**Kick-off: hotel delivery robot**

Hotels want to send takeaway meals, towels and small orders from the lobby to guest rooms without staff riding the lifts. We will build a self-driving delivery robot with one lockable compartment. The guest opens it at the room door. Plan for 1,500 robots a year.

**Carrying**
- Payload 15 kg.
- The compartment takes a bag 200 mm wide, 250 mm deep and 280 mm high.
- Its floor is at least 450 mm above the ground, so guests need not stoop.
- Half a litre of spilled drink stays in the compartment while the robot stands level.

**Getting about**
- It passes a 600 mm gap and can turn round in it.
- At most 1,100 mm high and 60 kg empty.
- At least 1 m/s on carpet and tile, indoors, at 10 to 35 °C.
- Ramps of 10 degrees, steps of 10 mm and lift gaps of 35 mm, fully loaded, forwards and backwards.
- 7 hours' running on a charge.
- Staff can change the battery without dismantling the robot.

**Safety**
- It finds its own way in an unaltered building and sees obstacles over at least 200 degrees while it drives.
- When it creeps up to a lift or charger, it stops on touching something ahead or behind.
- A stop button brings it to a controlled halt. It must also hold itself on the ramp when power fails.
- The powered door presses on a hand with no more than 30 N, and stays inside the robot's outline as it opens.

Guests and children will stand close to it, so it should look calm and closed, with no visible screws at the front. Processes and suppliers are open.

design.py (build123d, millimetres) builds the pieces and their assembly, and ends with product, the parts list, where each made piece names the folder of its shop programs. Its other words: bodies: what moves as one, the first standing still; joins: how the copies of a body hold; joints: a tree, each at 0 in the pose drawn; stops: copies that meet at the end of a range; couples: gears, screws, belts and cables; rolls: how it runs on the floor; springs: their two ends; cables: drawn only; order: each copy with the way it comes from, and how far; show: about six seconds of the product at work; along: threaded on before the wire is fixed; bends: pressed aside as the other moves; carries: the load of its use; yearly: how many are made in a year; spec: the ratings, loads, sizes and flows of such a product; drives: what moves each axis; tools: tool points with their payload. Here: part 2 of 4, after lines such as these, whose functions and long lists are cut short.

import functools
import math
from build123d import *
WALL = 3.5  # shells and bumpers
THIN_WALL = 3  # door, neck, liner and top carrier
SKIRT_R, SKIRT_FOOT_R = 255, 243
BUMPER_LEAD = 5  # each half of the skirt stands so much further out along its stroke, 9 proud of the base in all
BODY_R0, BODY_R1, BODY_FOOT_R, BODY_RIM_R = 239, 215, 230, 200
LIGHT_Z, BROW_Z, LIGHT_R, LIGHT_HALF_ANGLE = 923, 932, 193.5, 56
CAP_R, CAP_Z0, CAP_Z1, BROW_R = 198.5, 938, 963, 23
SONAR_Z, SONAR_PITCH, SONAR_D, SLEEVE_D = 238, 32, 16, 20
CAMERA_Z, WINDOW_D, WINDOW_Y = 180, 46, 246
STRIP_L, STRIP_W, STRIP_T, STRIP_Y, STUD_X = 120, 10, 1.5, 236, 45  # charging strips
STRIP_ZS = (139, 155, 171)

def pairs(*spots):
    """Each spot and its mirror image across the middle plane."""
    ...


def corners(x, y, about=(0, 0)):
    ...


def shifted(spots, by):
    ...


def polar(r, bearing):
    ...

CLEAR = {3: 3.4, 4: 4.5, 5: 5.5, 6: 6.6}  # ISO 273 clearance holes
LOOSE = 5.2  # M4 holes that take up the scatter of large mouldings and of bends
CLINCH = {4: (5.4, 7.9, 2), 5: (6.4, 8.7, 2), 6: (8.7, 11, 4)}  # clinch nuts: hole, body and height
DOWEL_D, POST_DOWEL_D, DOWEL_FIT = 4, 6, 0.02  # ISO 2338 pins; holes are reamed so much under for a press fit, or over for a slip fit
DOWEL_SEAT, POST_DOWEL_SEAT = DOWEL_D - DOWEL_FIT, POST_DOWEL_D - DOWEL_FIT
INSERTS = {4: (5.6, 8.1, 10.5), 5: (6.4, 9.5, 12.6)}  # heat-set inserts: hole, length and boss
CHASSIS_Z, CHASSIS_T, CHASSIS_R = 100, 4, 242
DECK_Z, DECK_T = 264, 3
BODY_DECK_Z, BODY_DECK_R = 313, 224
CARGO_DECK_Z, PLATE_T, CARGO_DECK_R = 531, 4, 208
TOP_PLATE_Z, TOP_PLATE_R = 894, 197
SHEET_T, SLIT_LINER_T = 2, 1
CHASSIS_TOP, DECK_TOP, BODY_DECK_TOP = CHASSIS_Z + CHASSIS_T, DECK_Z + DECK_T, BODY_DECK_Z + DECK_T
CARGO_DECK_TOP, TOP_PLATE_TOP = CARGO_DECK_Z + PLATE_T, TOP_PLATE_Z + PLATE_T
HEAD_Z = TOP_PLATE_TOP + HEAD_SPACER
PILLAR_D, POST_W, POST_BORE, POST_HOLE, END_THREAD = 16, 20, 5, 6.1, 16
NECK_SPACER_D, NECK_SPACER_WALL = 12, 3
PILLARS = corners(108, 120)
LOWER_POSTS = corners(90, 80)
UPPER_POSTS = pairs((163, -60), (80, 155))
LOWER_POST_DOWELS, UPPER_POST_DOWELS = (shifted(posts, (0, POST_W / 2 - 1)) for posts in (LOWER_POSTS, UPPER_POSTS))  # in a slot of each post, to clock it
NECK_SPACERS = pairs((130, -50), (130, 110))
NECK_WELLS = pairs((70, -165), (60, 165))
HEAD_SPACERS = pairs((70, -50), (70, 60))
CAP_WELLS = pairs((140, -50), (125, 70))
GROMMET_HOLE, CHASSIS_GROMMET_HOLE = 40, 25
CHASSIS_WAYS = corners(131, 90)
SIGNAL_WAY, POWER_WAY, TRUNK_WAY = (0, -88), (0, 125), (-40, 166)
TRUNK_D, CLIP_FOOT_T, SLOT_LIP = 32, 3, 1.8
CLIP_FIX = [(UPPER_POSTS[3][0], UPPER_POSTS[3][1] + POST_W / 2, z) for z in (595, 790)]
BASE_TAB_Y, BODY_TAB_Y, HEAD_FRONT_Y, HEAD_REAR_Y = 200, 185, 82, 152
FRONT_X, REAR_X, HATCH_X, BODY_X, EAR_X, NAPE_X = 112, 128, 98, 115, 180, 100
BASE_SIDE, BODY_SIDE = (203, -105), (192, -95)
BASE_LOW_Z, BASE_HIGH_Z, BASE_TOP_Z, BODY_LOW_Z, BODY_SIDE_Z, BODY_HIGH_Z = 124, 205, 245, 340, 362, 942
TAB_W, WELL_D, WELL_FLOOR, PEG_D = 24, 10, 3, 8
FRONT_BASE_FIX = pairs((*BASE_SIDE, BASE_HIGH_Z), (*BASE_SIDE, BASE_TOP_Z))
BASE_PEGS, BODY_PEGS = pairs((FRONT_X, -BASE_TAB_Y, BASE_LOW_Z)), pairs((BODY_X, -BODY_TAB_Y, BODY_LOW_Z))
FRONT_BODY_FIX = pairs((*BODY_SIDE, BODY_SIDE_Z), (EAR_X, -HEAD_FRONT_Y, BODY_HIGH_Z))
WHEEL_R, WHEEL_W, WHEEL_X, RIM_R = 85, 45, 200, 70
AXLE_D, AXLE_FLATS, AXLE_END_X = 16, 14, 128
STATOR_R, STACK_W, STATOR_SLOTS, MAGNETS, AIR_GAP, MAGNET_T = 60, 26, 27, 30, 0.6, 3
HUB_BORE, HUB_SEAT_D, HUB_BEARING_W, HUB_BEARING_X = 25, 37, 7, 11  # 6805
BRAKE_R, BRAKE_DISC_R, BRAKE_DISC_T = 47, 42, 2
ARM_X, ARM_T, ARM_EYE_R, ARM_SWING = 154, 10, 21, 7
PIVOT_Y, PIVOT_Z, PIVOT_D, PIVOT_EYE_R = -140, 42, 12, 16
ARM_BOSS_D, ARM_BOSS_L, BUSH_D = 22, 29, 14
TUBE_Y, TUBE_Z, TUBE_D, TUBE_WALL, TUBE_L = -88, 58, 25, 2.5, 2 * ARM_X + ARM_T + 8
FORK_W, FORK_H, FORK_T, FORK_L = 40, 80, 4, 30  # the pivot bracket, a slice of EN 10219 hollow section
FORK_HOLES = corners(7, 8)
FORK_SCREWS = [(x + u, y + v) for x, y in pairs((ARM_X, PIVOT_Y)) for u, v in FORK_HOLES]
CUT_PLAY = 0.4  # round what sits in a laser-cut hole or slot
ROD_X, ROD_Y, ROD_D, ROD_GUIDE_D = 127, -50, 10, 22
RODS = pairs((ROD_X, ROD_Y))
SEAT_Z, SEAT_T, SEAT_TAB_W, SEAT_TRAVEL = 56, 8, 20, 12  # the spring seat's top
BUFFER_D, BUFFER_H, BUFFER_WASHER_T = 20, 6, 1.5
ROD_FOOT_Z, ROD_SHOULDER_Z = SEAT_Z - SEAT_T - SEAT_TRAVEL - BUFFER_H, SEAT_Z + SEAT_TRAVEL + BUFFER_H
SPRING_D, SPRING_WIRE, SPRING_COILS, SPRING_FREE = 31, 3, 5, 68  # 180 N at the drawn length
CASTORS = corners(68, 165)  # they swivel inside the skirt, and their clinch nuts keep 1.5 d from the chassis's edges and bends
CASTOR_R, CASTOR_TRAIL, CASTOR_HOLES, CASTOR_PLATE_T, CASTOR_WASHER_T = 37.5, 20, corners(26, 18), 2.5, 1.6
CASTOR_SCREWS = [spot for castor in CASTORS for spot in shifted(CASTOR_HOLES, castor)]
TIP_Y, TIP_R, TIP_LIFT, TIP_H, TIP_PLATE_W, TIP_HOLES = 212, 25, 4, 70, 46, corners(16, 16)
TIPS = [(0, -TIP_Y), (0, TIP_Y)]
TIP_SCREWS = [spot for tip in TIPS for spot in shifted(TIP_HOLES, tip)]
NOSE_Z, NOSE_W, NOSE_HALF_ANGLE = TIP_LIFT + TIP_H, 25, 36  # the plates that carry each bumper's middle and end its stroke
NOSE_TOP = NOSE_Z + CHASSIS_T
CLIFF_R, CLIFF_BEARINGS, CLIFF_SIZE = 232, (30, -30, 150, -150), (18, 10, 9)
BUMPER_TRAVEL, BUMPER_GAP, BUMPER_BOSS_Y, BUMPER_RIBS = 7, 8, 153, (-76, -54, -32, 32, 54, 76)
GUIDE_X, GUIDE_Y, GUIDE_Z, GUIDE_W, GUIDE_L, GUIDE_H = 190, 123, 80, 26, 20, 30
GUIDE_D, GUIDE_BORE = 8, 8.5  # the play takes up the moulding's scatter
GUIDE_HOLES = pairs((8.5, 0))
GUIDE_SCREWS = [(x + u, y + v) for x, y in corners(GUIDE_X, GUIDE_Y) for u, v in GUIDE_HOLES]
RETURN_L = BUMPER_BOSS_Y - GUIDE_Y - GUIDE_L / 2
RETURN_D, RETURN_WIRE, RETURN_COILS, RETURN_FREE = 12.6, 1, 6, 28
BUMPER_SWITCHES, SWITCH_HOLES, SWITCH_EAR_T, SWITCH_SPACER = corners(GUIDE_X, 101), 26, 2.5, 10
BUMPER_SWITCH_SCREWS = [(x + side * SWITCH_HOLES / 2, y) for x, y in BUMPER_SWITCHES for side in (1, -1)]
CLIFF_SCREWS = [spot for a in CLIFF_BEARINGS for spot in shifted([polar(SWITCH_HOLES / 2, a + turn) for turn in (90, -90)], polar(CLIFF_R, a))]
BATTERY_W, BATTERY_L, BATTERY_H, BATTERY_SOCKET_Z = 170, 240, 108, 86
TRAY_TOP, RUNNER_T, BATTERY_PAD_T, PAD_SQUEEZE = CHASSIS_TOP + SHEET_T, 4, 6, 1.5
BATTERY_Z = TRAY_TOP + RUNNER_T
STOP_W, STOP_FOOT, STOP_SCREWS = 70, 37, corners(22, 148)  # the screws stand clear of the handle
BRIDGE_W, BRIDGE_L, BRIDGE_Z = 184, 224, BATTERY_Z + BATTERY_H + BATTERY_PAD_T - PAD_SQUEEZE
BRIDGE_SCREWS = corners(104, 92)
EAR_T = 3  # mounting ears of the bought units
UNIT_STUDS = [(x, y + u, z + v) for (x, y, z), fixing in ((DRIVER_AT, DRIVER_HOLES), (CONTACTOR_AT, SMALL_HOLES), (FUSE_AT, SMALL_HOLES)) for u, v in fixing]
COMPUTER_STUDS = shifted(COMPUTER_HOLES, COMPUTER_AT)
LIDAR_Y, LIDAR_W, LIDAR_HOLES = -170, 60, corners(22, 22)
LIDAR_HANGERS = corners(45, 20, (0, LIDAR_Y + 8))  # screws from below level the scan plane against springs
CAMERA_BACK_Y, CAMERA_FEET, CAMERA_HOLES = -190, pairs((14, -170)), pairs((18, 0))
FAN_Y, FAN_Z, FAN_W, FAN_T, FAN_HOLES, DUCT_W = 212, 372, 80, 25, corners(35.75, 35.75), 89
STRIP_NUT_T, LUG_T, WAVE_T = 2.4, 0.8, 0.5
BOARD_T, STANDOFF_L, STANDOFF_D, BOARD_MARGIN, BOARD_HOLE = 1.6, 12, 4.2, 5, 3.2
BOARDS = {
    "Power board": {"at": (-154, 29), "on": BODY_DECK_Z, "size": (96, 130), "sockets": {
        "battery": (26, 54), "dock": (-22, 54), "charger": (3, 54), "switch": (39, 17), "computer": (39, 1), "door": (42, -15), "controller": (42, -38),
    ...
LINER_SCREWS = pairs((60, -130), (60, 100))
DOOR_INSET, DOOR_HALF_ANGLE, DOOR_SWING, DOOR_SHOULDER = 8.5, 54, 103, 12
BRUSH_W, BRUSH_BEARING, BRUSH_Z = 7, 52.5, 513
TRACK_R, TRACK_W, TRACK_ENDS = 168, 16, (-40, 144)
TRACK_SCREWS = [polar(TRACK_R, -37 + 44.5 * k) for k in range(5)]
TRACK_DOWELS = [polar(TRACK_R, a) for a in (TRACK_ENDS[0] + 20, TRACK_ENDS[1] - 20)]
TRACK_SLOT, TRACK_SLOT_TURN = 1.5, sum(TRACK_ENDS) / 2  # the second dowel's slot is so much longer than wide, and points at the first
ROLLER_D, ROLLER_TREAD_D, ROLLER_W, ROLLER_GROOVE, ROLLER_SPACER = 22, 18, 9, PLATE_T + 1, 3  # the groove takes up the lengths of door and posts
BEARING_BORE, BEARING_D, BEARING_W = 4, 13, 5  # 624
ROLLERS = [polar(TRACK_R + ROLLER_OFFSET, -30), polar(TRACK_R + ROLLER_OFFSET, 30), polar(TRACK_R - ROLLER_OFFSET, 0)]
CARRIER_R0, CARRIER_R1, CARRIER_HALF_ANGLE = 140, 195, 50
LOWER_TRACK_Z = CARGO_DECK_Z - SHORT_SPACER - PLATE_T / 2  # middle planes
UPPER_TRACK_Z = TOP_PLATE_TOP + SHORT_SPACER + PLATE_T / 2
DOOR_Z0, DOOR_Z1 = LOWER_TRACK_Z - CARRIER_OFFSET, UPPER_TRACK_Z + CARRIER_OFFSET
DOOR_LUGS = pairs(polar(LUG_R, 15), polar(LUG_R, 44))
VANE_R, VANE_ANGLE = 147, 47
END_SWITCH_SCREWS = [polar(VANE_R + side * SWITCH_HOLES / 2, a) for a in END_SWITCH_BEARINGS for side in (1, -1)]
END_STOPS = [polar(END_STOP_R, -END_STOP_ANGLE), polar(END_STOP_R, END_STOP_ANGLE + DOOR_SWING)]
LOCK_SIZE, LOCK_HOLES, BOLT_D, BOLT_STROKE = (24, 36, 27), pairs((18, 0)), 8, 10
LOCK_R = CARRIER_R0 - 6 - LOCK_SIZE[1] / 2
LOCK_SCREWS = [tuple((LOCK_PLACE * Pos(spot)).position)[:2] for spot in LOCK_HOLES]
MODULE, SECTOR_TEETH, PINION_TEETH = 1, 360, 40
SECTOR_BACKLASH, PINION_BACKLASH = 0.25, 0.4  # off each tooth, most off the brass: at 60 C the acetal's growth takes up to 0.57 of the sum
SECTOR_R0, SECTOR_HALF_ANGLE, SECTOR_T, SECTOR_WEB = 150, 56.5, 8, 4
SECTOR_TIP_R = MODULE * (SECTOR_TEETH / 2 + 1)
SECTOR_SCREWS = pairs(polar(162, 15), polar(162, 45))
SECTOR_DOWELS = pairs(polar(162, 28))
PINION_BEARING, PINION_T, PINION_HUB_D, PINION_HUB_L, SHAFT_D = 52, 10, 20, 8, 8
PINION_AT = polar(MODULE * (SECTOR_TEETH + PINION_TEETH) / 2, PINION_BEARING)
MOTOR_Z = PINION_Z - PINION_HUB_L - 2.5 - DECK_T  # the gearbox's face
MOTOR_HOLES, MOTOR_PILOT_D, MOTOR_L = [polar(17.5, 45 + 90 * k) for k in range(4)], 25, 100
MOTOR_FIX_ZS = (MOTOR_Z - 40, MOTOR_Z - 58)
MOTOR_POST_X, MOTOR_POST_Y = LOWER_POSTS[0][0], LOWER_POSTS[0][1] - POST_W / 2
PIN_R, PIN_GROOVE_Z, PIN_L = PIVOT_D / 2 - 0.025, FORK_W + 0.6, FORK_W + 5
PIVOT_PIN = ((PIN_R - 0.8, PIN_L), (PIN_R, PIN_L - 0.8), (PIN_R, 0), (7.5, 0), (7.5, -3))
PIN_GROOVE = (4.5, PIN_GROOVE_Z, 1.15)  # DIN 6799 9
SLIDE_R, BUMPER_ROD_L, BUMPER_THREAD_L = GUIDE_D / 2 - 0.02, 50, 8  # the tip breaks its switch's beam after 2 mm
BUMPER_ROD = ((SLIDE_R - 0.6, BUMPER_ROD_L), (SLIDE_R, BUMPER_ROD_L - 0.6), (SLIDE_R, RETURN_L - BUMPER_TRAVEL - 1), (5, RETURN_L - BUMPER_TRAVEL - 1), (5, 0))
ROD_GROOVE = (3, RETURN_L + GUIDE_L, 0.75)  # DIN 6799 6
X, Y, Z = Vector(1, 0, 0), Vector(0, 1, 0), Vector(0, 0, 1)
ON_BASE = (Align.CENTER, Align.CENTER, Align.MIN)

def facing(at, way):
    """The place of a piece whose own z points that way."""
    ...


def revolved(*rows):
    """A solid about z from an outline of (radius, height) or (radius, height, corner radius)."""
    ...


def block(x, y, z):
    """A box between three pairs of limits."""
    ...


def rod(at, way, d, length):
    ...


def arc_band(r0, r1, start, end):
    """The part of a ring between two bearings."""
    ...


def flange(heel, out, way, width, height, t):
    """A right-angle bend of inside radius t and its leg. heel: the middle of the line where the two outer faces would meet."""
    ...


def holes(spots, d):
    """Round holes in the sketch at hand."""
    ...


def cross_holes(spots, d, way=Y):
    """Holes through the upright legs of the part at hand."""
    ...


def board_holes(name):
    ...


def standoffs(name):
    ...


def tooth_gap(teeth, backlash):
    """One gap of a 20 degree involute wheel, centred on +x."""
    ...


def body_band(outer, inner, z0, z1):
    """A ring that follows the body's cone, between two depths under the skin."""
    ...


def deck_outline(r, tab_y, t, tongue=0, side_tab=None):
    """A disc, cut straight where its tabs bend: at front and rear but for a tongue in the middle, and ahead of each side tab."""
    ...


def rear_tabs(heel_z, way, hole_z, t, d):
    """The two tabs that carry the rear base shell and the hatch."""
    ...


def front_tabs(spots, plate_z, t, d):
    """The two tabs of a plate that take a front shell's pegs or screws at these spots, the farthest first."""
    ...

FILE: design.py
def make_base_deck():
    with BuildPart() as part:
        with BuildSketch():
            add(deck_outline(CHASSIS_R - 1, BASE_TAB_Y, DECK_T, side_tab=BASE_SIDE))
            with Locations((0, LIDAR_Y)):
                RectangleRounded(LIDAR_W + 6, LIDAR_W + 6, 4, mode=Mode.SUBTRACT)
            holes((SIGNAL_WAY, POWER_WAY), GROMMET_HOLE)
            holes(PILLARS, CLEAR[6])
            holes(LOWER_POSTS, POST_HOLE)
            holes(LOWER_POST_DOWELS, POST_DOWEL_SEAT)
            holes(NECK_SPACERS, CLINCH[5][0])
            holes(NECK_WELLS + LIDAR_HANGERS, CLINCH[4][0])
        extrude(amount=DECK_T)
        front_tabs(FRONT_BASE_FIX, DECK_Z, DECK_T, LOOSE)
        rear_tabs(DECK_T, -Z, BASE_HIGH_Z - DECK_Z, DECK_T, CLINCH[4][0])
    return part.part


def make_body_deck():
    fix_z, fan_z = BODY_LOW_Z - BODY_DECK_Z, FAN_Z - BODY_DECK_Z
    with BuildPart() as part:
        with BuildSketch():
            add(deck_outline(BODY_DECK_R, BODY_TAB_Y, DECK_T, tongue=2 * BODY_X - TAB_W - 4 * DECK_T, side_tab=BODY_SIDE))
            with Locations((0, FAN_Y - 2 * DECK_T)):
                Rectangle(2 * BODY_X, 30, align=(Align.CENTER, Align.MIN), mode=Mode.SUBTRACT)
            with Locations(*LOWER_POSTS):
                RectangleRounded(POST_W + 1, POST_W + 1, 1, mode=Mode.SUBTRACT)
            holes((SIGNAL_WAY, POWER_WAY), GROMMET_HOLE)
            holes(NECK_SPACERS, CLEAR[5])
            holes(COMPUTER_STUDS, 4)
            holes([spot for name in BOARDS for spot in standoffs(name)], STANDOFF_D)
        extrude(amount=DECK_T)
        front_tabs(BODY_PEGS, BODY_DECK_Z, DECK_T, PEG_D + 2 * CUT_PLAY)
        front_tabs(FRONT_BODY_FIX[:2], BODY_DECK_Z, DECK_T, LOOSE)
        for x, y in pairs((BODY_X, BODY_TAB_Y)):
            add(flange((x, y, 0), Y, Z, TAB_W, fix_z + 10, DECK_T))
            cross_holes([(x, y, fix_z)], CLINCH[4][0])
        # Wall for the 80 mm fan
        add(flange((0, FAN_Y, 0), Y, Z, DUCT_W + 9, fan_z + DUCT_W / 2 + 4.5, DECK_T))
        cross_holes([(0, FAN_Y, fan_z)], FAN_W - 4)
        cross_holes([(x, FAN_Y, fan_z + z) for x, z in FAN_HOLES], CLINCH[4][0])
    return part.part


def make_cargo_deck():
    with BuildPart() as part:
        with BuildSketch():
            Circle(CARGO_DECK_R)
            holes([TRUNK_WAY], GROMMET_HOLE)
            holes(LOWER_POSTS + UPPER_POSTS, POST_HOLE)
            holes(UPPER_POST_DOWELS, POST_DOWEL_SEAT)
            holes(TRACK_DOWELS, DOWEL_SEAT)
            holes(TRACK_SCREWS + LINER_SCREWS, 4)
        extrude(amount=PLATE_T)
    return part.part


def make_top_plate():
    with BuildPart() as part:
        with BuildSketch():
            Circle(TOP_PLATE_R)
            holes([TRUNK_WAY], GROMMET_HOLE)
            holes([(0, 0)], 130)
            holes(UPPER_POSTS, POST_HOLE)
            holes(TRACK_DOWELS, DOWEL_SEAT)
            holes(TRACK_SCREWS + HEAD_SPACERS + END_STOPS + LOCK_SCREWS, 4)
            holes(END_SWITCH_SCREWS, 3)
        extrude(amount=PLATE_T)
    return part.part


def make_head_plate():
    front, rear, fix_z = 2 * SHEET_T - HEAD_FRONT_Y, HEAD_REAR_Y - 2 * SHEET_T, BODY_HIGH_Z - HEAD_Z
    with BuildPart() as part:
        with BuildSketch():
            side = [(EAR_X + 8, front), (EAR_X + 8, 20), (NAPE_X + TAB_W / 2, rear)]
            Polygon(*side, *[(-x, y) for x, y in reversed(side)], align=None)
            with Locations((0, 55)):
                RectangleRounded(112, 140, 12, mode=Mode.SUBTRACT)
            holes(HEAD_SPACERS, CLEAR[4])
            holes(CAP_WELLS, CLINCH[4][0])
        extrude(amount=SHEET_T)
        for side in (1, -1):
            add(flange((side * EAR_X, -HEAD_FRONT_Y, 0), -Y, Z, 16, fix_z + 6, SHEET_T))
            add(flange((side * NAPE_X, HEAD_REAR_Y, 0), Y, Z, TAB_W, fix_z + 8, SHEET_T))
        cross_holes(pairs((EAR_X, -HEAD_FRONT_Y, fix_z)), LOOSE)
        cross_holes(pairs((NAPE_X, HEAD_REAR_Y, fix_z)), CLINCH[4][0])
    return part.part


def make_pillar():
    length = DECK_Z - CHASSIS_TOP
    with BuildPart() as part:
        Cylinder(PILLAR_D / 2, length, align=ON_BASE)
        add([rod((0, 0, 0), Z, 6, END_THREAD), rod((0, 0, length), -Z, 6, END_THREAD)], mode=Mode.SUBTRACT)
    return part.part


def post_section():
    """Profile 20 x 20 with four 6 mm T-slots."""
    slot = [(4.4, 3), (7, 5.6), (8.2, 5.6), (8.2, 3.1), (11, 3.1)]
    with BuildSketch() as section:
        RectangleRounded(POST_W, POST_W, 1.5)
        Circle(POST_BORE / 2, mode=Mode.SUBTRACT)
        with PolarLocations(0, 4):
            Polygon(*[(x, -y) for x, y in slot], *reversed(slot), align=None, mode=Mode.SUBTRACT)
    return section.sketch


def post(length):
    with BuildPart() as part:
        extrude(post_section(), amount=length)
        add([rod((0, 0, 0), Z, 6, END_THREAD), rod((0, 0, length), -Z, 6, END_THREAD)], mode=Mode.SUBTRACT)
    return part.part


def make_lower_post():
    return post(CARGO_DECK_Z - DECK_TOP)


def make_upper_post():
    return post(TOP_PLATE_Z - CARGO_DECK_TOP)


def make_tube(d, bore, length):
    with BuildPart() as part:
        with BuildSketch():
            Circle(d / 2)
            Circle(bore / 2, mode=Mode.SUBTRACT)
        extrude(amount=length)
    return part.part


def make_neck_spacer():
    return make_tube(NECK_SPACER_D, NECK_SPACER_D - 2 * NECK_SPACER_WALL, BODY_DECK_Z - DECK_TOP)


def make_battery_tray():
    half = BATTERY_W / 2 + SHEET_T + 0.5
    with BuildPart() as part:
        with BuildSketch() as floor:
            Rectangle(2 * (half - 2 * SHEET_T), BATTERY_L)
            Rectangle(STOP_W, BATTERY_L + 2 * STOP_FOOT)
            fillet(floor.vertices().filter_by_position(Axis.X, -STOP_W / 2, STOP_W / 2), 8)
            holes(STOP_SCREWS, CLEAR[4])
        extrude(amount=SHEET_T)
        for side in (1, -1):
            add(flange((side * half, 0, 0), X * side, Z, BATTERY_L, 30, SHEET_T))
    return part.part


def make_battery_stop():
    with BuildPart() as part:
        with BuildSketch() as foot:
            with Locations((0, 2 * SHEET_T)):
                Rectangle(STOP_W, STOP_FOOT - 2 * SHEET_T, align=(Align.CENTER, Align.MIN))
            fillet(foot.vertices().group_by(Axis.Y)[-1], 3)
            holes(shifted(STOP_SCREWS[2:], (0, -BATTERY_L / 2)), LOOSE)
        extrude(amount=SHEET_T)
        add(flange((0, 0, 0), -Y, Z, STOP_W, 45, SHEET_T))
    return part.part


def make_battery_bridge():
    """Straps the battery down and carries the drive's electrics on its walls. Its top's underside is z = 0."""
    drop = BRIDGE_Z - CHASSIS_TOP
    with BuildPart() as part:
        with BuildSketch():
            Rectangle(BRIDGE_W - 4 * SHEET_T, BRIDGE_L)
        extrude(amount=SHEET_T)
        for side in (1, -1):
            add(flange((side * BRIDGE_W / 2, 0, SHEET_T), X * side, -Z, BRIDGE_L, drop - SHEET_T, SHEET_T))
        for x, y in BRIDGE_SCREWS:
            side = math.copysign(1, x)
            add(flange((side * (BRIDGE_W / 2 - SHEET_T), y, -drop), -Z, X * side, 30, 23, SHEET_T))
            cross_holes([(x, y, -drop)], LOOSE, Z)
        cross_holes([(x, y, z - BRIDGE_Z) for x, y, z in UNIT_STUDS], 4, X)
    return part.part


def make_battery_pad():
    """Soft PU foam, 20 kPa at a quarter's squeeze; the battery meets it only on the last 25 mm of its way in."""
    with BuildPart() as part:
        with BuildSketch():
            RectangleRounded(40, 16, 5)
        extrude(amount=BATTERY_PAD_T)
    return part.part


def make_battery_runner():
    with BuildPart() as part:
        with BuildSketch():
            SlotOverall(BATTERY_L - 4, 12, rotation=90)
        extrude(amount=RUNNER_T)
    return part.part


def make_lidar_mount():
    with BuildPart() as part:
        with BuildSketch():
            with Locations((0, 3)):
                RectangleRounded(108, LIDAR_W + 6, 6)
            holes(LIDAR_HOLES, CLEAR[3])
            holes(shifted(LIDAR_HANGERS, (0, -LIDAR_Y)), CLEAR[4])
        extrude(amount=PLATE_T)
    return part.part


def make_camera_bracket():
    height = CAMERA_Z - CHASSIS_TOP
    with BuildPart() as part:
        with BuildSketch() as foot:
            with Locations((0, 2 * DECK_T)):
                Rectangle(50, 24, align=(Align.CENTER, Align.MIN))
            fillet(foot.vertices().group_by(Axis.Y)[-1], 3)
            holes(shifted(CAMERA_FEET, (0, -CAMERA_BACK_Y)), CLEAR[4])
        extrude(amount=DECK_T)
        add(flange((0, 0, 0), -Y, Z, 50, height + 16, DECK_T))
        cross_holes([(x, 0, height + z) for x, z in CAMERA_HOLES], CLEAR[3])
        cross_holes([(0, 0, height)], 18)
    return part.part


# ---------------------------------------------------------------- Suspension and bumper guides
def axle_section(play=0):
    """The hub motor's axle: M16 with two flats."""
    with BuildSketch() as section:
        Circle((AXLE_D + play) / 2)
        Rectangle(2 * AXLE_D, AXLE_FLATS + play, mode=Mode.INTERSECT)
    return section.sketch


def make_arm_plate():
    """Lies in the y-z plane with the pivot at the origin."""
    axle, tube, seat = shifted([(0, WHEEL_R), (TUBE_Y, TUBE_Z), (ROD_Y, SEAT_Z - SEAT_T / 2)], (-PIVOT_Y, -PIVOT_Z))
    rim = lambda centre, r, bearing: shifted([polar(r, bearing)], centre)[0]
    with BuildPart() as part:
        with BuildSketch(Plane.YZ):
            Circle(PIVOT_EYE_R)
            with Locations(axle):
                Circle(ARM_EYE_R)
            Polygon(polar(PIVOT_EYE_R, 20), rim(tube, ARM_EYE_R, 0), (seat[0] + SEAT_TAB_W, seat[1] - ARM_T), rim(axle, ARM_EYE_R, 35),
                    rim(axle, ARM_EYE_R, 210), rim(tube, ARM_EYE_R, 200), polar(PIVOT_EYE_R, 190), align=None)
            holes([(0, 0)], ARM_BOSS_D + CUT_PLAY)
            holes([tube], TUBE_D + CUT_PLAY)
            with Locations(seat):
                Rectangle(SEAT_TAB_W + CUT_PLAY, SEAT_T + CUT_PLAY, mode=Mode.SUBTRACT)
            with Locations(axle):
                add(axle_section(CUT_PLAY), mode=Mode.SUBTRACT)
        extrude(amount=ARM_T / 2, both=True)
    return part.part


def make_cross_tube():
    return make_tube(TUBE_D, TUBE_D - 2 * TUBE_WALL, TUBE_L)


def make_arm_boss():
    return make_tube(ARM_BOSS_D, BUSH_D, ARM_BOSS_L)


def make_spring_seat():
    """Its tab, toward +x, goes through the arm."""
    shoulder = ARM_X - ARM_T / 2 - ROD_X
    with BuildPart() as part:
        with BuildSketch() as plate:
            with Locations((shoulder, 0)):
                Rectangle(shoulder + 18, 36, align=(Align.MAX, Align.CENTER))
                Rectangle(ARM_T - 1, SEAT_TAB_W, align=(Align.MIN, Align.CENTER))
            fillet(plate.vertices().group_by(Axis.X)[0], 5)
            SlotOverall(17, ROD_D + 3, rotation=90, mode=Mode.SUBTRACT)
        extrude(amount=SEAT_T)
    return part.part


def make_pivot_bracket():
    """Hangs under the chassis, z = 0, and the arm's eye lies inside it."""
    with BuildPart() as part:
        with BuildSketch(Plane.XZ), Locations((0, -FORK_H / 2)):
            RectangleRounded(FORK_W, FORK_H, 2 * FORK_T)
            RectangleRounded(FORK_W - 2 * FORK_T, FORK_H - 2 * FORK_T, FORK_T, mode=Mode.SUBTRACT)
        extrude(amount=FORK_L / 2, both=True)
        cross_holes([(*spot, 0) for spot in FORK_HOLES], 4, Z)
        cross_holes(pairs((FORK_W / 2, 0, PIVOT_Z - CHASSIS_Z)), PIVOT_D, X)
    return part.part


def clip_groove(r, z, width):
    return Pos(0, 0, z) * make_tube(30, 2 * r, width)


def make_pivot_pin():
    with BuildPart() as part:
        add(revolved((0, PIN_L), *PIVOT_PIN, (0, PIVOT_PIN[-1][1])))
        add(clip_groove(*PIN_GROOVE), mode=Mode.SUBTRACT)
    return part.part


SPRING_ROD_L, ROD_STEP = CHASSIS_Z - ROD_FOOT_Z, ROD_SHOULDER_Z - ROD_FOOT_Z
SPRING_ROD = ((ROD_D / 2 - 0.5, 0), (ROD_D / 2, 0.5), (ROD_D / 2, ROD_STEP), (ROD_GUIDE_D / 2 - 1, ROD_STEP), (ROD_GUIDE_D / 2, ROD_STEP + 1))


def make_spring_rod():
    with BuildPart() as part:
        add(revolved((0, 0), *SPRING_ROD, (ROD_GUIDE_D / 2, SPRING_ROD_L), (0, SPRING_ROD_L)))
        add([rod((0, 0, 0), Z, 5, END_THREAD), rod((0, 0, SPRING_ROD_L), -Z, 5, END_THREAD)], mode=Mode.SUBTRACT)
    return part.part


def make_suspension_spring():
    return make_tube(SPRING_D, SPRING_D - 2 * SPRING_WIRE, CHASSIS_Z - SEAT_Z)


def make_bumper_spring():
    return make_tube(RETURN_D, RETURN_D - 2 * RETURN_WIRE, RETURN_L)


def make_guide_block():
    """Hangs under the chassis, z = 0."""
    bore, half = GUIDE_BORE / 2, GUIDE_L / 2
    with BuildPart() as part:
        with BuildSketch():
            Rectangle(GUIDE_W, GUIDE_L)
            holes(GUIDE_HOLES, CLEAR[4])
        extrude(amount=-GUIDE_H)
        add(facing((0, 0, GUIDE_Z - CHASSIS_Z), -Y) * revolved((0, -half), (bore, -half), (bore, half - 0.5), (bore + 0.5, half), (0, half)), mode=Mode.SUBTRACT)
    return part.part


def make_nose_plate():
    """Its edge is the inside of the bumper at the end of the stroke."""
    edge_r = SKIRT_R - WALL - 0.05
    with BuildPart() as part:
        with BuildSketch() as plate:
            with Locations((0, BUMPER_TRAVEL - BUMPER_LEAD)):
                add(arc_band(edge_r - NOSE_W, edge_r, -NOSE_HALF_ANGLE, NOSE_HALF_ANGLE))
            with Locations(TIPS[0]):
                Rectangle(TIP_PLATE_W, TIP_PLATE_W)
            fillet(plate.vertices(), 4)
            holes(TIP_SCREWS[:4], CLEAR[5])
            holes(CLIFF_SCREWS[:4], 3)
            with Locations(*[Rot(0, 0, a) * Pos(0, -CLIFF_R) for a in CLIFF_BEARINGS[:2]]):
                SlotOverall(CLIFF_SIZE[0] - 3, 6, mode=Mode.SUBTRACT)  # the cliff sensors look down through these
        extrude(amount=CHASSIS_T)
    return part.part


TOMMY_Z, TOMMY_D = 7, 3  # the cross hole by which a bumper rod is tightened


def make_bumper_rod():
    with BuildPart() as part:
        add(revolved((0, BUMPER_ROD_L), *BUMPER_ROD, (1.9, 0), (1.9, -1.5), (2.5, -1.5), (2.5, 0.6 - BUMPER_THREAD_L), (1.9, -BUMPER_THREAD_L), (0, -BUMPER_THREAD_L)))
        add(clip_groove(*ROD_GROOVE), mode=Mode.SUBTRACT)
        add(rod((0, -6, TOMMY_Z), Y, TOMMY_D, 12), mode=Mode.SUBTRACT)
    return part.part


# ---------------------------------------------------------------- Door gear
def make_door_track(dowelled=True):
    with BuildPart() as part:
        with BuildSketch():
            add(arc_band(TRACK_R - TRACK_W / 2, TRACK_R + TRACK_W / 2, *TRACK_ENDS))
            holes(TRACK_SCREWS, CLEAR[4])
            if dowelled:
                # A hole and a slot on the plate's dowels centre the track
                holes(TRACK_DOWELS[:1], DOWEL_D + DOWEL_FIT)
                with Locations(TRACK_DOWELS[1]):
                    SlotCenterToCenter(TRACK_SLOT, DOWEL_D + DOWEL_FIT, rotation=TRACK_SLOT_TURN, mode=Mode.SUBTRACT)
        extrude(amount=PLATE_T)
    return part.part


def make_door_carrier():
    with BuildPart() as part:
        with BuildSketch() as plate:
            add(arc_band(CARRIER_R0, CARRIER_R1, -CARRIER_HALF_ANGLE, CARRIER_HALF_ANGLE))
            fillet(plate.vertices(), 3)
            holes(ROLLERS[:2] + DOOR_LUGS + SECTOR_SCREWS + pairs(polar(VANE_R, VANE_ANGLE)), 4)
            holes(ROLLERS[2:], LOOSE)  # the inner roller is set against the track
            holes(SECTOR_DOWELS, DOWEL_SEAT)
            holes(TRACK_SCREWS[:2], 10)  # the track's screws are driven through these
        extrude(amount=PLATE_T)
    return part.part


ROLLER_SEAT_D, ROLLER_LIP_D = BEARING_D - 0.08, 11


def make_door_roller():
    """The bearing is pressed in from above, so that the lip carries the door."""
    half, seat_r = ROLLER_W / 2, ROLLER_SEAT_D / 2
    with BuildPart() as part:
        add(revolved((ROLLER_LIP_D / 2, -half), (ROLLER_D / 2, -half), (ROLLER_D / 2, half), (seat_r + 0.4, half), (seat_r, half - 0.4),
                     (seat_r, -BEARING_W / 2), (ROLLER_LIP_D / 2, -BEARING_W / 2)))
        add(clip_groove(ROLLER_TREAD_D / 2, -ROLLER_GROOVE / 2, ROLLER_GROOVE), mode=Mode.SUBTRACT)
    return part.part


def sector_hollow():
    """The underside is cored out between the toothed rim and an inner rib."""
    return revolved((SECTOR_R0 + 3, -1), (SECTOR_TIP_R - 4.5, -1), (SECTOR_TIP_R - 4.7, SECTOR_T - SECTOR_WEB, 1), (SECTOR_R0 + 3.2, SECTOR_T - SECTOR_WEB, 1))


def make_door_sector():
    pitch = 360 / SECTOR_TEETH
    count = round(2 * SECTOR_HALF_ANGLE / pitch) + 1
    gap = tooth_gap(SECTOR_TEETH, SECTOR_BACKLASH)
    with BuildPart() as part:
        with BuildSketch():
            add(arc_band(SECTOR_R0, SECTOR_TIP_R, -SECTOR_HALF_ANGLE, SECTOR_HALF_ANGLE))
            holes(SECTOR_SCREWS, LOOSE)
            # A hole and a slot on the carrier's dowels centre the teeth
            holes(SECTOR_DOWELS[:1], DOWEL_D + 0.1)
            with Locations(SECTOR_DOWELS[1]):
                SlotCenterToCenter(1.5, DOWEL_D + 0.1, mode=Mode.SUBTRACT)
        extrude(amount=SECTOR_T)
        add(sector_hollow(), mode=Mode.SUBTRACT)
        with BuildSketch():
            with PolarLocations(0, count, -90 - SECTOR_HALF_ANGLE, count * pitch):
                add(gap)
        extrude(amount=SECTOR_T, mode=Mode.SUBTRACT)
    return part.part


PINION_TIP_R = MODULE * (PINION_TEETH / 2 + 1)


def make_door_pinion():
    gap = tooth_gap(PINION_TEETH, PINION_BACKLASH)
    with BuildPart() as part:
        add(revolved((SHAFT_D / 2, 0.5 - PINION_HUB_L), (SHAFT_D / 2 + 0.5, -PINION_HUB_L), (PINION_HUB_D / 2, -PINION_HUB_L), (PINION_HUB_D / 2, 0),
                     (PINION_TIP_R, 0), (PINION_TIP_R, PINION_T), (SHAFT_D / 2, PINION_T)))
        with BuildSketch():
            with PolarLocations(0, PINION_TEETH, 180 / PINION_TEETH):
                add(gap)
        extrude(amount=PINION_T, mode=Mode.SUBTRACT)
        add(rod((0, 0, -PINION_HUB_L / 2), X, 4, PINION_HUB_D), mode=Mode.SUBTRACT)  # set screw on the shaft's flat
    return part.part


def make_motor_bracket():
    """An angle across both front posts, with the motor's shaft at the origin."""
    middle, y, half = -PINION_AT[0], MOTOR_POST_Y - PINION_AT[1], MOTOR_POST_X + 14
    edge = y - 2 * DECK_T
    with BuildPart() as part:
        with BuildSketch() as plate:
            Polygon((19, -19), (19, edge), (middle - half, edge), (middle - half, edge - 16), (-60, -19), align=None)
            fillet([v for v in plate.vertices() if v.Y < edge - 1 or v.X > 0], 6)
            holes([(0, 0)], MOTOR_PILOT_D + CUT_PLAY / 2)
            holes(MOTOR_HOLES, CLEAR[4])
        extrude(amount=DECK_T)
        add(flange((middle, y, DECK_T), Y, -Z, 2 * half, MOTOR_Z - MOTOR_FIX_ZS[1] + 14, DECK_T))
        # Slots to set the mesh
        with BuildSketch(Plane.XZ.offset(-y)):
            with Locations(*shifted(pairs(*[(MOTOR_POST_X, z) for z in MOTOR_FIX_ZS]), (middle, -MOTOR_Z))):
                SlotOverall(CLEAR[5] + 2, CLEAR[5])
        extrude(amount=DECK_T, mode=Mode.SUBTRACT)
    return part.part


# ---------------------------------------------------------------- Boards
def board(name):
    with BuildPart() as part:
        with BuildSketch():
            Rectangle(*BOARDS[name]["size"])
            holes(board_holes(name), BOARD_HOLE)
        extrude(amount=BOARD_T)
    return part.part


def make_power_board():
    return board("Power board")


def make_controller_board():
    return board("Controller board")


def make_door_board():
    return board("Door board")


# ---------------------------------------------------------------- Bought units
AXLE_END, AXLE_SHOULDER = AXLE_END_X - WHEEL_X, ARM_X + ARM_T / 2 - WHEEL_X  # along the hub motor, from the wheel's middle


def make_hub_stator():
    journal, shoulder, half = HUB_BORE / 2, HUB_BEARING_X - 0.05, STACK_W / 2
    side = [(STATOR_R, half), (42, half), (42, 3), (journal + 2, 3), (journal + 2, shoulder), (journal, shoulder)]
    with BuildPart() as part:
        add(revolved((0, AXLE_SHOULDER), (journal, AXLE_SHOULDER), *[(r, -z) for r, z in reversed(side)], *side, (journal, 19), (0, 19)))
        extrude(Pos(0, 0, AXLE_END) * axle_section(), amount=AXLE_SHOULDER - AXLE_END)
        with PolarLocations(STATOR_R, STATOR_SLOTS):
            Box(26, 2.5, STACK_W, mode=Mode.SUBTRACT)  # between the wound teeth
    return part.part


def make_hub_rotor():
    half, seat, wall = WHEEL_W / 2, HUB_SEAT_D / 2, HUB_BEARING_X + HUB_BEARING_W
    side = [(seat - 2, wall + 1.5), (seat - 2, wall), (seat, wall), (seat, HUB_BEARING_X), (22, HUB_BEARING_X), (22, wall), (STATOR_R + AIR_GAP + MAGNET_T, wall)]
    with BuildPart() as part:
        add(revolved((13, -half), (RIM_R, -half), (RIM_R, half), (0, half), (0, wall + 1.5), *side, *[(r, -z) for r, z in reversed(side)], (13, -wall - 1.5)))
        with BuildSketch(Plane.XY.offset(half)):
            with PolarLocations(65, 6):
                Circle(3)
        extrude(amount=-2, mode=Mode.SUBTRACT)
    return part.part

def make_hub_magnets():
    with BuildPart() as part:
        with BuildSketch():
            Circle(STATOR_R + AIR_GAP + MAGNET_T)
            Circle(STATOR_R + AIR_GAP, mode=Mode.SUBTRACT)
            with PolarLocations(STATOR_R + AIR_GAP, MAGNETS):
                Rectangle(4, 1, mode=Mode.SUBTRACT)
        extrude(amount=STACK_W / 2, both=True)
    return part.part


BRAKE_DISC_Z = -WHEEL_W / 2 - 5


def make_hub_brake():
    """On the axle: magnet body with its springs, armature and counter plate, drawn released."""
    z0, z1, near, far = AXLE_SHOULDER + 1, -WHEEL_W / 2 - 1, BRAKE_DISC_Z - 0.1, BRAKE_DISC_Z + BRAKE_DISC_T + 0.1
    return revolved((HUB_BORE / 2, z0), (BRAKE_R, z0), (BRAKE_R, z1), (24, z1), (24, far), (BRAKE_DISC_R + 1, far), (BRAKE_DISC_R + 1, near), (HUB_BORE / 2, near))


def make_hub_brake_disc():
    z0, z1 = BRAKE_DISC_Z, BRAKE_DISC_Z + BRAKE_DISC_T
    return revolved((14, z0), (BRAKE_DISC_R, z0), (BRAKE_DISC_R, z1), (22, z1), (22, -WHEEL_W / 2), (14, -WHEEL_W / 2))


def make_tyre():
    return revolved((RIM_R, -WHEEL_W / 2), (WHEEL_R, -WHEEL_W / 2, 9), (WHEEL_R, WHEEL_W / 2, 9), (RIM_R, WHEEL_W / 2))


def make_castor_plate():
    """Castor plate and fork have their origin on the floor under the swivel."""
    with BuildPart() as part:
        with BuildSketch(Plane.XY.offset(CHASSIS_Z)):
            RectangleRounded(66, 50, 6)
            holes(CASTOR_HOLES, 6.5)
        extrude(amount=-CASTOR_PLATE_T)
        add(Pos(0, 0, CHASSIS_Z) * revolved((0, -15), (9, -15), (9, -12.05), (5, -12.05), (5, -7), (23, -7), (23, -1), (0, -1)))
    return part.part


def make_castor_fork():
    crown_z = CHASSIS_Z - 12
    with BuildPart() as part:
        with BuildSketch(Plane.YZ.offset(13), Plane.YZ.offset(-15.5)):
            Polygon((-16, crown_z + 1), (CASTOR_TRAIL - 7, CASTOR_R - 5), (CASTOR_TRAIL + 8.5, CASTOR_R + 2), (16, crown_z + 1), align=None)
            with Locations((CASTOR_TRAIL, CASTOR_R)):
                Circle(9)
        extrude(amount=2.5)
        add(Pos(0, 0, crown_z) * make_tube(46, 10.1, 4.95))
        add(rod((-17, CASTOR_TRAIL, CASTOR_R), X, 8, 34))
    return part.part


def make_castor_wheel():
    return revolved((4.04, -12.9), (9, -12.9), (10, -9), (27, -9), (28, -12), (CASTOR_R, -12, 5), (CASTOR_R, 12, 5), (28, 12), (27, 9), (10, 9), (9, 12.9), (4.04, 12.9))


def make_anti_tip_fork():
    """Its origin is on the floor under the wheel."""
    axle_z = TIP_LIFT + TIP_R
    with BuildPart() as part:
        with BuildSketch(Plane.XY.offset(NOSE_Z)):
            RectangleRounded(TIP_PLATE_W, TIP_PLATE_W, 5)
            holes(TIP_HOLES, CLEAR[5])
        extrude(amount=-CASTOR_PLATE_T)
        with BuildSketch(Plane.YZ.offset(8.5), Plane.YZ.offset(-11)):
            Polygon((-20, NOSE_Z - 1), (-6.5, axle_z), (6.5, axle_z), (20, NOSE_Z - 1), align=None)
            with Locations((0, axle_z)):
                Circle(7)
        extrude(amount=2.5)
        add(rod((-12, 0, axle_z), X, 6, 24))
    return part.part


def make_anti_tip_wheel():
    return revolved((3.04, -8.4), (7, -8.4), (8, -7.5), (TIP_R, -7.5, 6), (TIP_R, 7.5, 6), (8, 7.5), (7, 8.4), (3.04, 8.4))


def make_pivot_bush():
    return revolved((PIVOT_D / 2, -12), (BUSH_D / 2 - 0.4, -12), (BUSH_D / 2, -11), (BUSH_D / 2, 0), (10, 0), (10, 1), (PIVOT_D / 2, 1))


def make_fork_switch():
    with BuildPart() as part:
        with BuildSketch():
            SlotCenterToCenter(SWITCH_HOLES, 6.4)
            holes(pairs((SWITCH_HOLES / 2, 0)), CLEAR[3])
        extrude(amount=SWITCH_EAR_T)
        Box(19, 6.4, 14, align=ON_BASE)
        with Locations((0, 0, 4)):
            Box(10, 7, 10, align=ON_BASE, mode=Mode.SUBTRACT)
    return part.part


def make_cliff_sensor():
    """Looks down from z = 0."""
    with BuildPart() as part:
        with BuildSketch():
            SlotCenterToCenter(SWITCH_HOLES, 7)
            holes(pairs((SWITCH_HOLES / 2, 0)), CLEAR[3])
        extrude(amount=SWITCH_EAR_T)
        Box(*CLIFF_SIZE, align=ON_BASE)
        add([rod((*spot, 0), Z, 4, 1) for spot in pairs((4, 0))], mode=Mode.SUBTRACT)
    return part.part


def make_battery():
    with BuildPart() as part:
        Box(BATTERY_W, BATTERY_L, BATTERY_H, align=ON_BASE)
        fillet(part.edges(), 4)
        with Locations((40, BATTERY_L / 2, BATTERY_SOCKET_Z)):
            Box(54, 16, 16)  # socket
        with Locations((-35, BATTERY_L / 2, BATTERY_SOCKET_Z)):
            Box(70, 36, 10)  # handle
        with Locations((-35, BATTERY_L / 2 + 6.5, BATTERY_SOCKET_Z)):
            Box(58, 13, 10, mode=Mode.SUBTRACT)
    return part.part


def make_unit(size, fixing, fins=0):
    """A cased unit on a base plate that reaches out round its fixing holes."""
    width, length, height = size
    with BuildPart() as part:
        with BuildSketch():
            RectangleRounded(*(2 * max(spot[k] for spot in fixing) + 10 for k in (0, 1)), 3)
            holes(fixing, CLEAR[4])
        extrude(amount=EAR_T)
        with BuildSketch():
            RectangleRounded(width, length, 3)
        extrude(amount=height)
        if fins:
            with Locations((0, 0, height)), GridLocations(10, 0, fins, 1):
                Box(6, length, 12, mode=Mode.SUBTRACT)
    return part.part


def make_lidar():
    """Its beam leaves in the middle of the slit."""
    with BuildPart() as part:
        with BuildSketch():
            RectangleRounded(LIDAR_W, LIDAR_W, 6)
        extrude(amount=49)
        add(revolved((0, 49), (28, 49), (28, 56), (25, 74, 2), (0, 74)))
        add([rod((*spot, 0), Z, 3, 8) for spot in LIDAR_HOLES], mode=Mode.SUBTRACT)
    return part.part


def make_depth_camera():
    with BuildPart() as part:
        with BuildSketch():
            RectangleRounded(52, 44, 5)
        extrude(amount=38)
        Cylinder(16, WINDOW_Y + CAMERA_BACK_Y - 4, align=ON_BASE)
        add([rod((*spot, 0), Z, 3, 8) for spot in CAMERA_HOLES], mode=Mode.SUBTRACT)
    return part.part


def make_disc(d, t):
    with BuildPart() as part:
        Cylinder(d / 2, t, align=ON_BASE)
    return part.part


def make_sonar():
    """The transducers' faces are z = 0.5."""
    with BuildPart() as part:
        with Locations(*pairs((SONAR_PITCH / 2, 0, 0.5))):
            Cylinder(SONAR_D / 2, 12, align=ON_BASE)
        with Locations((0, 0, 12)):
            Box(52, 22, BOARD_T, align=ON_BASE)
            Box(12, 6, 8, align=ON_BASE)
    return part.part


def make_fan():
    with BuildPart() as part:
        with BuildSketch():
            RectangleRounded(FAN_W, FAN_W, 4)
            holes(FAN_HOLES, CLEAR[4])
            Circle(FAN_W / 2 - 2, mode=Mode.SUBTRACT)
            Circle(16)
        extrude(amount=FAN_T)
        with Locations((0, 0, FAN_T / 2)), PolarLocations(26, 7):
            Box(25, 18, 1.2, rotation=(50, 0, 0))
    return part.part


def make_slab(width, length, t):
    with BuildPart() as part:
        with BuildSketch():
            RectangleRounded(width, length, min(6, length / 4))
        extrude(amount=t)
    return part.part


def make_gearmotor():
    """The output is on the z axis and the gearbox's face is z = 0."""
    with BuildPart() as part:
        add(revolved((0, -MOTOR_L), (16, -MOTOR_L), (16, 12 - MOTOR_L), (18, 12 - MOTOR_L), (18, -39), (21, -39), (21, 0), (MOTOR_PILOT_D / 2, 0), (MOTOR_PILOT_D / 2, 2), (0, 2)))
        add([rod((0, 0, 2), -Z, SHAFT_D + 0.04, 22), *[rod((*spot, 0), -Z, 4, 9) for spot in MOTOR_HOLES]], mode=Mode.SUBTRACT)
    return part.part


BOLT_TIP = (0, LOCK_R - CARRIER_R0 - BOLT_STROKE + 2, DOOR_Z1 - PLATE_T / 2 - TOP_PLATE_TOP)


def make_door_lock():
    with BuildPart() as part:
        add(make_unit(LOCK_SIZE, LOCK_HOLES))
        add(rod(BOLT_TIP, Y, BOLT_D + 0.1, 36 + BOLT_STROKE), mode=Mode.SUBTRACT)
    return part.part


def make_lock_plunger():
    with BuildPart() as part:
        add(rod(BOLT_TIP, Y, BOLT_D, 36))
        chamfer(part.edges().sort_by(Axis.Y)[0], 0.5)
    return part.part


def make_gearmotor_shaft():
    with BuildPart() as part:
        add(rod((0, 0, -19.95), Z, SHAFT_D - 0.02, 42))
        add(block((SHAFT_D / 2 - 1, 5), (-5, 5), (4, 30)), mode=Mode.SUBTRACT)
    return part.part


def make_stop_button():
    return revolved((0, -42), (10, -42), (10, -14), (11, -14), (11, 0), (15, 0), (15, 6), (9, 6), (9, 11), (20, 11), (20, 20, 6), (0, 20))


def make_power_switch():
    return revolved((0, -52), (10, -52), (10, -14), (11, -14), (11, 0), (12.5, 0), (11.5, 2), (8, 2), (8, 3), (0, 3))


def make_key_switch():
    """With its key drawn out."""
    with BuildPart() as part:
        add(make_power_switch())
        add(block((-1, 1), (-3.5, 3.5), (-3, 4)), mode=Mode.SUBTRACT)
    return part.part


def make_charging_socket():
    """With its dust cap on."""
    return revolved((0, -30), (10, -30), (10, -14), (11, -14), (11, 0), (13, 0), (13, 2), (11.5, 2), (11.5, 6, 2), (0, 6))


def make_strip_lug():
    """A ring terminal; its barrel points along +x."""
    with BuildPart() as part:
        with BuildSketch():
            Circle(3.5)
            Rectangle(9, 4, align=(Align.MIN, Align.CENTER))
            Circle(1.6, mode=Mode.SUBTRACT)
        extrude(amount=LUG_T)
        add(rod((7, 0, 2.2), X, 4.2, 8))
    return part.part


def make_speaker():
    return revolved((0, -14), (11, -14), (11, -8), (20, -3), (20, 0), (16, 0), (6, -4), (0, -3))


def make_microphone_ring():
    with BuildPart() as part:
        add(rod((0, 0, 0), -Z, 70, 2))
        with Locations((15, 0, -4)):
            Box(9, 7, 4)
    return part.part


def make_led_strip():
    with BuildPart() as part:
        add(revolved((LIGHT_R - 1.6, LIGHT_Z), (LIGHT_R + 0.2, LIGHT_Z), (LIGHT_R, BROW_Z), (LIGHT_R - 1.8, BROW_Z)))
        extrude(Pos(0, 0, LIGHT_Z + 1) * arc_band(150, 260, 1 - LIGHT_HALF_ANGLE, LIGHT_HALF_ANGLE - 1), amount=8, dir=Z, mode=Mode.INTERSECT)
    return part.part


def brush(half_angle, z0, z1):
    """Pile strip that closes the gap between shell and door, drawn at its free height."""
    with BuildPart() as part:
        add(body_band(WALL, DOOR_INSET + 1, z0, z1))
        extrude(arc_band(150, 260, -half_angle, half_angle), amount=1000, dir=Z, mode=Mode.INTERSECT)
    return part.part


def make_side_brush():
    return brush(math.degrees(BRUSH_W / 2 / BODY_R1), BRUSH_Z, TOP_PLATE_TOP)


def make_sill_brush():
    return brush(BRUSH_BEARING - 1.5, BRUSH_Z, BRUSH_Z + BRUSH_W)


def make_trunk_clip():
    """Its screw is on the z axis, and its foot stands on z = 0."""
    reach, rise = TRUNK_WAY[0] - CLIP_FIX[0][0], TRUNK_WAY[1] - CLIP_FIX[0][1]
    with BuildPart() as part:
        with BuildSketch(Plane.XZ):
            with Locations((-8, 0)):
                Rectangle(reach, CLIP_FOOT_T, align=Align.MIN)
            with Locations((reach, rise)):
                Circle((TRUNK_D + CLIP_FOOT_T) / 2)
                Circle(TRUNK_D / 2, mode=Mode.SUBTRACT)
        extrude(amount=6.5, both=True)
        cross_holes([(0, 0, 0)], CLEAR[5], Z)
    return part.part


def make_grommet(t, hole=GROMMET_HOLE):
    r = hole / 2
    return revolved((r - 2, -1.5), (r + 2, -1.5), (r + 2, 0), (r, 0), (r, t), (r + 2, t), (r + 2, t + 1.5), (r - 2, t + 1.5))


# ---------------------------------------------------------------- Standard parts
@functools.cache
def make_screw(kind, d, length):
    """ISO 7380 button head or ISO 4762 cap head."""
    if kind == "ISO7380":
        r, h, key = {3: 2.85, 4: 3.8, 5: 4.75, 6: 5.25}[d], 0.55 * d, {3: 2, 4: 2.5, 5: 3, 6: 4}[d]
        head = ((r, 0), (r, 0.2 * h), (0.8 * r, 0.68 * h), (0.48 * r, h))
    else:
        r, h, key = {3: 2.75, 4: 3.5, 5: 4.25}[d], d, {3: 2.5, 4: 3, 5: 4}[d]
        head = ((r, 0), (r, 0.9 * h), (0.9 * r, h))
    with BuildPart() as part:
        add(revolved((0, -length), (0.38 * d, -length), (d / 2, 0.12 * d - length), (d / 2, 0), *head, (0, h)))
        with BuildSketch(Plane.XY.offset(h)):
            RegularPolygon(key / 2, 6, major_radius=False)
        extrude(amount=-0.55 * h, mode=Mode.SUBTRACT)
    return part.part


def make_set_screw():
    with BuildPart() as part:
        add(revolved((0, -6), (1.55, -6), (2, -5.5), (2, 0), (0, 0)))
        with BuildSketch():
            RegularPolygon(1, 6, major_radius=False)
        extrude(amount=-2, mode=Mode.SUBTRACT)
    return part.part


def make_thumb_screw():
    """DIN 464, M4 x 8."""
    return revolved((0, -8), (1.5, -8), (2, -7.5), (2, 0), (4, 0), (4, 6), (8, 6), (8, 9.5), (0, 9.5))


def make_dowel(d, length):
    return revolved((0, 0), (0.4 * d, 0), (d / 2, d / 10), (d / 2, length - d / 10), (0.4 * d, length), (0, length))


def make_nut(d, across, height):
    with BuildPart() as part:
        with BuildSketch():
            RegularPolygon(across / 2, 6, major_radius=False)
            Circle(d / 2, mode=Mode.SUBTRACT)
        extrude(amount=height)
    return part.part


def make_lock_nut():
    with BuildPart() as part:
        add([make_nut(4, 7, 3.2), revolved((2, 3.2), (3.3, 3.2), (3.3, 4.5), (2.8, 5), (2, 5))])
    return part.part


def make_slot_nut():
    """Its shoulders, z = 0, bear behind the lips of the post's slot."""
    side = [(2.9, 1.2), (2.9, 0), (5.2, 0), (5.2, -1), (3, -3.2)]
    with BuildPart() as part:
        with BuildSketch(Plane.XZ):
            Polygon(*[(-x, z) for x, z in side], *reversed(side), align=None)
        extrude(amount=5, both=True)
        Cylinder(2.5, 10, mode=Mode.SUBTRACT)
    return part.part


def make_e_clip(groove, outside, t):
    with BuildPart() as part:
        with BuildSketch():
            Circle(outside / 2)
            Circle(groove / 2, mode=Mode.SUBTRACT)
            Rectangle(outside, 0.85 * groove, align=(Align.MIN, Align.CENTER), mode=Mode.SUBTRACT)
        extrude(amount=t)
    return part.part


def make_clinch_nut(d):
    hole, body, height = CLINCH[d]
    return revolved((d / 2, -0.9), (hole / 2, -0.9), (hole / 2, 0), (body / 2, 0), (body / 2, height), (d / 2, height))


def make_stud(d, length=12):
    return revolved((0, 0), (d / 2, 0), (d / 2, length - 0.12 * d), (0.38 * d, length), (0, length))


def make_insert(d):
    """Drawn at the size of its hole, without the knurl that melts in."""
    hole, length, _ = INSERTS[d]
    return revolved((d / 2, -length), (hole / 2, -length), (hole / 2, 0), (d / 2, 0))


def make_outer_ring():
    """Bearing 624; its shields lie under the rings' faces."""
    r, w = BEARING_D / 2, BEARING_W
    return revolved((3.47, 0.3), (5.3, 0.3), (5.3, 0), (r, 0), (r, w), (5.3, w), (5.3, w - 0.3), (3.47, w - 0.3))


# ---------------------------------------------------------------- Where the copies go
SIDES = (1, -1)  # the robot's left, then its right
ENDS = (-1, 1)  # front, then rear
HERE = [Location()]


def on(spots, z):
    return [Pos(x, y, z) for x, y in spots]


def under(spots, z):
    return [facing((x, y, z), -Z) for x, y in spots]


def along(spots, way, ahead=0):
    return [facing(Vector(spot) + way * ahead, way) for spot in spots]


def on_rods(y):
    """On each bumper rod, so far from its boss, looking inward."""
    return [facing((x, end * (BUMPER_BOSS_Y - y), GUIDE_Z), Y * -end) for end in ENDS for x in (GUIDE_X, -GUIDE_X)]


def at_rollers(z):
    return [at for track_z in (LOWER_TRACK_Z, UPPER_TRACK_Z) for at in on(ROLLERS, track_z + z)]


def at_tracks(spots, height, way=1):
    """The lower door gear, then the upper, its mirror image: height counts from the track toward the carrier."""
    return [facing((x, y, z + out * height), Z * out * way) for z, out in ((LOWER_TRACK_Z, -1), (UPPER_TRACK_Z, 1)) for x, y in spots]


def on_axle(x, way=1):
    return [facing((side * x, 0, WHEEL_R), X * side * way) for side in SIDES]


def on_pivot(x, way=1):
    return [facing((side * x, PIVOT_Y, PIVOT_Z), X * side * way) for side in SIDES]


def on_walls(spots, ahead=0):
    """On the bridge's walls, looking out."""
    return [at for spot in spots for at in along([spot], X * math.copysign(1, spot[0]), ahead)]


STUDS = pairs(*[(STUD_X, STRIP_Y, z) for z in STRIP_ZS])
MOTOR_FIX = pairs(*[(MOTOR_POST_X, MOTOR_POST_Y, z) for z in MOTOR_FIX_ZS])
LEAD_STUDS = STUDS[::2]  # each lead is clamped between two nuts, so that no plastic lies in the joint
FAN_FIX = [(x, FAN_Y, FAN_Z + z) for x, z in FAN_HOLES]
PINION_TURN = Rot(0, 0, PINION_BEARING + 90 - 180 / PINION_TEETH)  # a gap faces the sector's tooth
CAP_CEILING = CAP_Z1 - THIN_WALL
PLACES = {
    "Chassis": on([(0, 0)], CHASSIS_Z),
    "Clinch nut": on(CASTOR_SCREWS, CHASSIS_TOP),
    "Castor plate": on(CASTORS, 0),
    "Castor fork": on(CASTORS, 0),
    "Castor wheel": along([(x, y + CASTOR_TRAIL, CASTOR_R) for x, y in CASTORS], X),
    "Castor washer": under(CASTOR_SCREWS, CHASSIS_Z - CASTOR_PLATE_T),
    "Castor screw": under(CASTOR_SCREWS, CHASSIS_Z - CASTOR_PLATE_T - CASTOR_WASHER_T),
    "Chassis grommet": on(CHASSIS_WAYS, CHASSIS_Z),
    "Nose plate": [Rot(0, 0, turn) * Pos(0, 0, NOSE_Z) for turn in (0, 180)],
    "Nose spacer": on(TIP_SCREWS, NOSE_TOP),
    "Nose screw": under(TIP_SCREWS, NOSE_Z - CASTOR_PLATE_T),
    "Anti-tip fork": on(TIPS, 0),
    "Anti-tip wheel": along([(*tip, TIP_LIFT + TIP_R) for tip in TIPS], X),
    "Cliff sensor": [Rot(0, 0, a) * Pos(0, -CLIFF_R, NOSE_TOP) for a in CLIFF_BEARINGS],
    "Cliff sensor screw": on(CLIFF_SCREWS, NOSE_TOP + SWITCH_EAR_T),
    "Guide block": [Pos(x, y, CHASSIS_Z) * Rot(0, 0, 180 * (y > 0)) for x, y in corners(GUIDE_X, GUIDE_Y)],
    "Guide screw": under(GUIDE_SCREWS, CHASSIS_Z - GUIDE_H),
    "Switch spacer": under(BUMPER_SWITCH_SCREWS, CHASSIS_Z),
    "Bumper switch": under(BUMPER_SWITCHES, CHASSIS_Z - SWITCH_SPACER),
    "Bumper switch screw": under(BUMPER_SWITCH_SCREWS, CHASSIS_Z - SWITCH_SPACER - SWITCH_EAR_T),
    "Bumper": [Rot(0, 0, turn) * Pos(0, -BUMPER_LEAD) for turn in (0, 180)],
    "Bumper insert": on_rods(0),
    "Bumper rod": on_rods(0),
    "Bumper spring": on_rods(0),
    "Bumper clip": on_rods(ROD_GROOVE[1]),
    "Pivot bracket": on(pairs((ARM_X, PIVOT_Y)), CHASSIS_Z),
    "Bracket screw": on(FORK_SCREWS, CHASSIS_TOP),
    "Arm plate": on(pairs((ARM_X, PIVOT_Y)), PIVOT_Z),
    "Arm boss": on_pivot(ARM_X - ARM_BOSS_L / 2),
    "Cross tube": along([(-TUBE_L / 2, TUBE_Y, TUBE_Z)], X),
    "Spring seat": [Pos(x, y, SEAT_Z - SEAT_T) * Rot(0, 0, 180 * (x < 0)) for x, y in RODS],
    "Pivot bush": on_pivot(ARM_X + ARM_BOSS_L / 2) + on_pivot(ARM_X - ARM_BOSS_L / 2, -1),
    "Pivot pin": on_pivot(ARM_X + FORK_W / 2, -1),
    "Pivot clip": on_pivot(ARM_X + FORK_W / 2 - PIN_GROOVE_Z, -1),
    "Hub motor stator": on_axle(WHEEL_X),
    "Hub motor rotor": on_axle(WHEEL_X),
    "Hub motor magnets": on_axle(WHEEL_X),
    "Hub motor encoder": on_axle(WHEEL_X - 3, -1),
    "Hub motor bearing": on_axle(WHEEL_X + HUB_BEARING_X) + on_axle(WHEEL_X - HUB_BEARING_X, -1),
    "Hub motor brake": on_axle(WHEEL_X),
    "Hub motor brake disc": on_axle(WHEEL_X),
    "Tyre": on_axle(WHEEL_X),
    "Axle washer": on_axle(ARM_X - ARM_T / 2, -1),
    "Axle nut": on_axle(ARM_X - ARM_T / 2 - 3, -1),
    "Spring rod": on(RODS, ROD_FOOT_Z),
    "Suspension spring": on(RODS, SEAT_Z),
    "Rubber buffer": on(RODS, ROD_FOOT_Z) + under(RODS, ROD_SHOULDER_Z),
    "Buffer washer": under(RODS, ROD_FOOT_Z),
    "Rod screw": under(RODS, ROD_FOOT_Z - BUFFER_WASHER_T) + on(RODS, CHASSIS_TOP),
    "Battery tray": on([(0, 0)], CHASSIS_TOP),
    "Battery": on([(0, 0)], BATTERY_Z),
    "Battery stop": [Rot(0, 0, turn) * Pos(0, BATTERY_L / 2, TRAY_TOP) for turn in (180, 0)],
    "Tray screw": on(STOP_SCREWS[:2], TRAY_TOP + SHEET_T),
    "Thumb screw": on(STOP_SCREWS[2:], TRAY_TOP + SHEET_T),
    "Battery bridge": on([(0, 0)], BRIDGE_Z),
    "Battery pad": on([(0, 17 - BATTERY_L / 2)], BRIDGE_Z - BATTERY_PAD_T),  # drawn free: the battery squeezes it
    "Battery runner": on(pairs((58, 0)), TRAY_TOP),
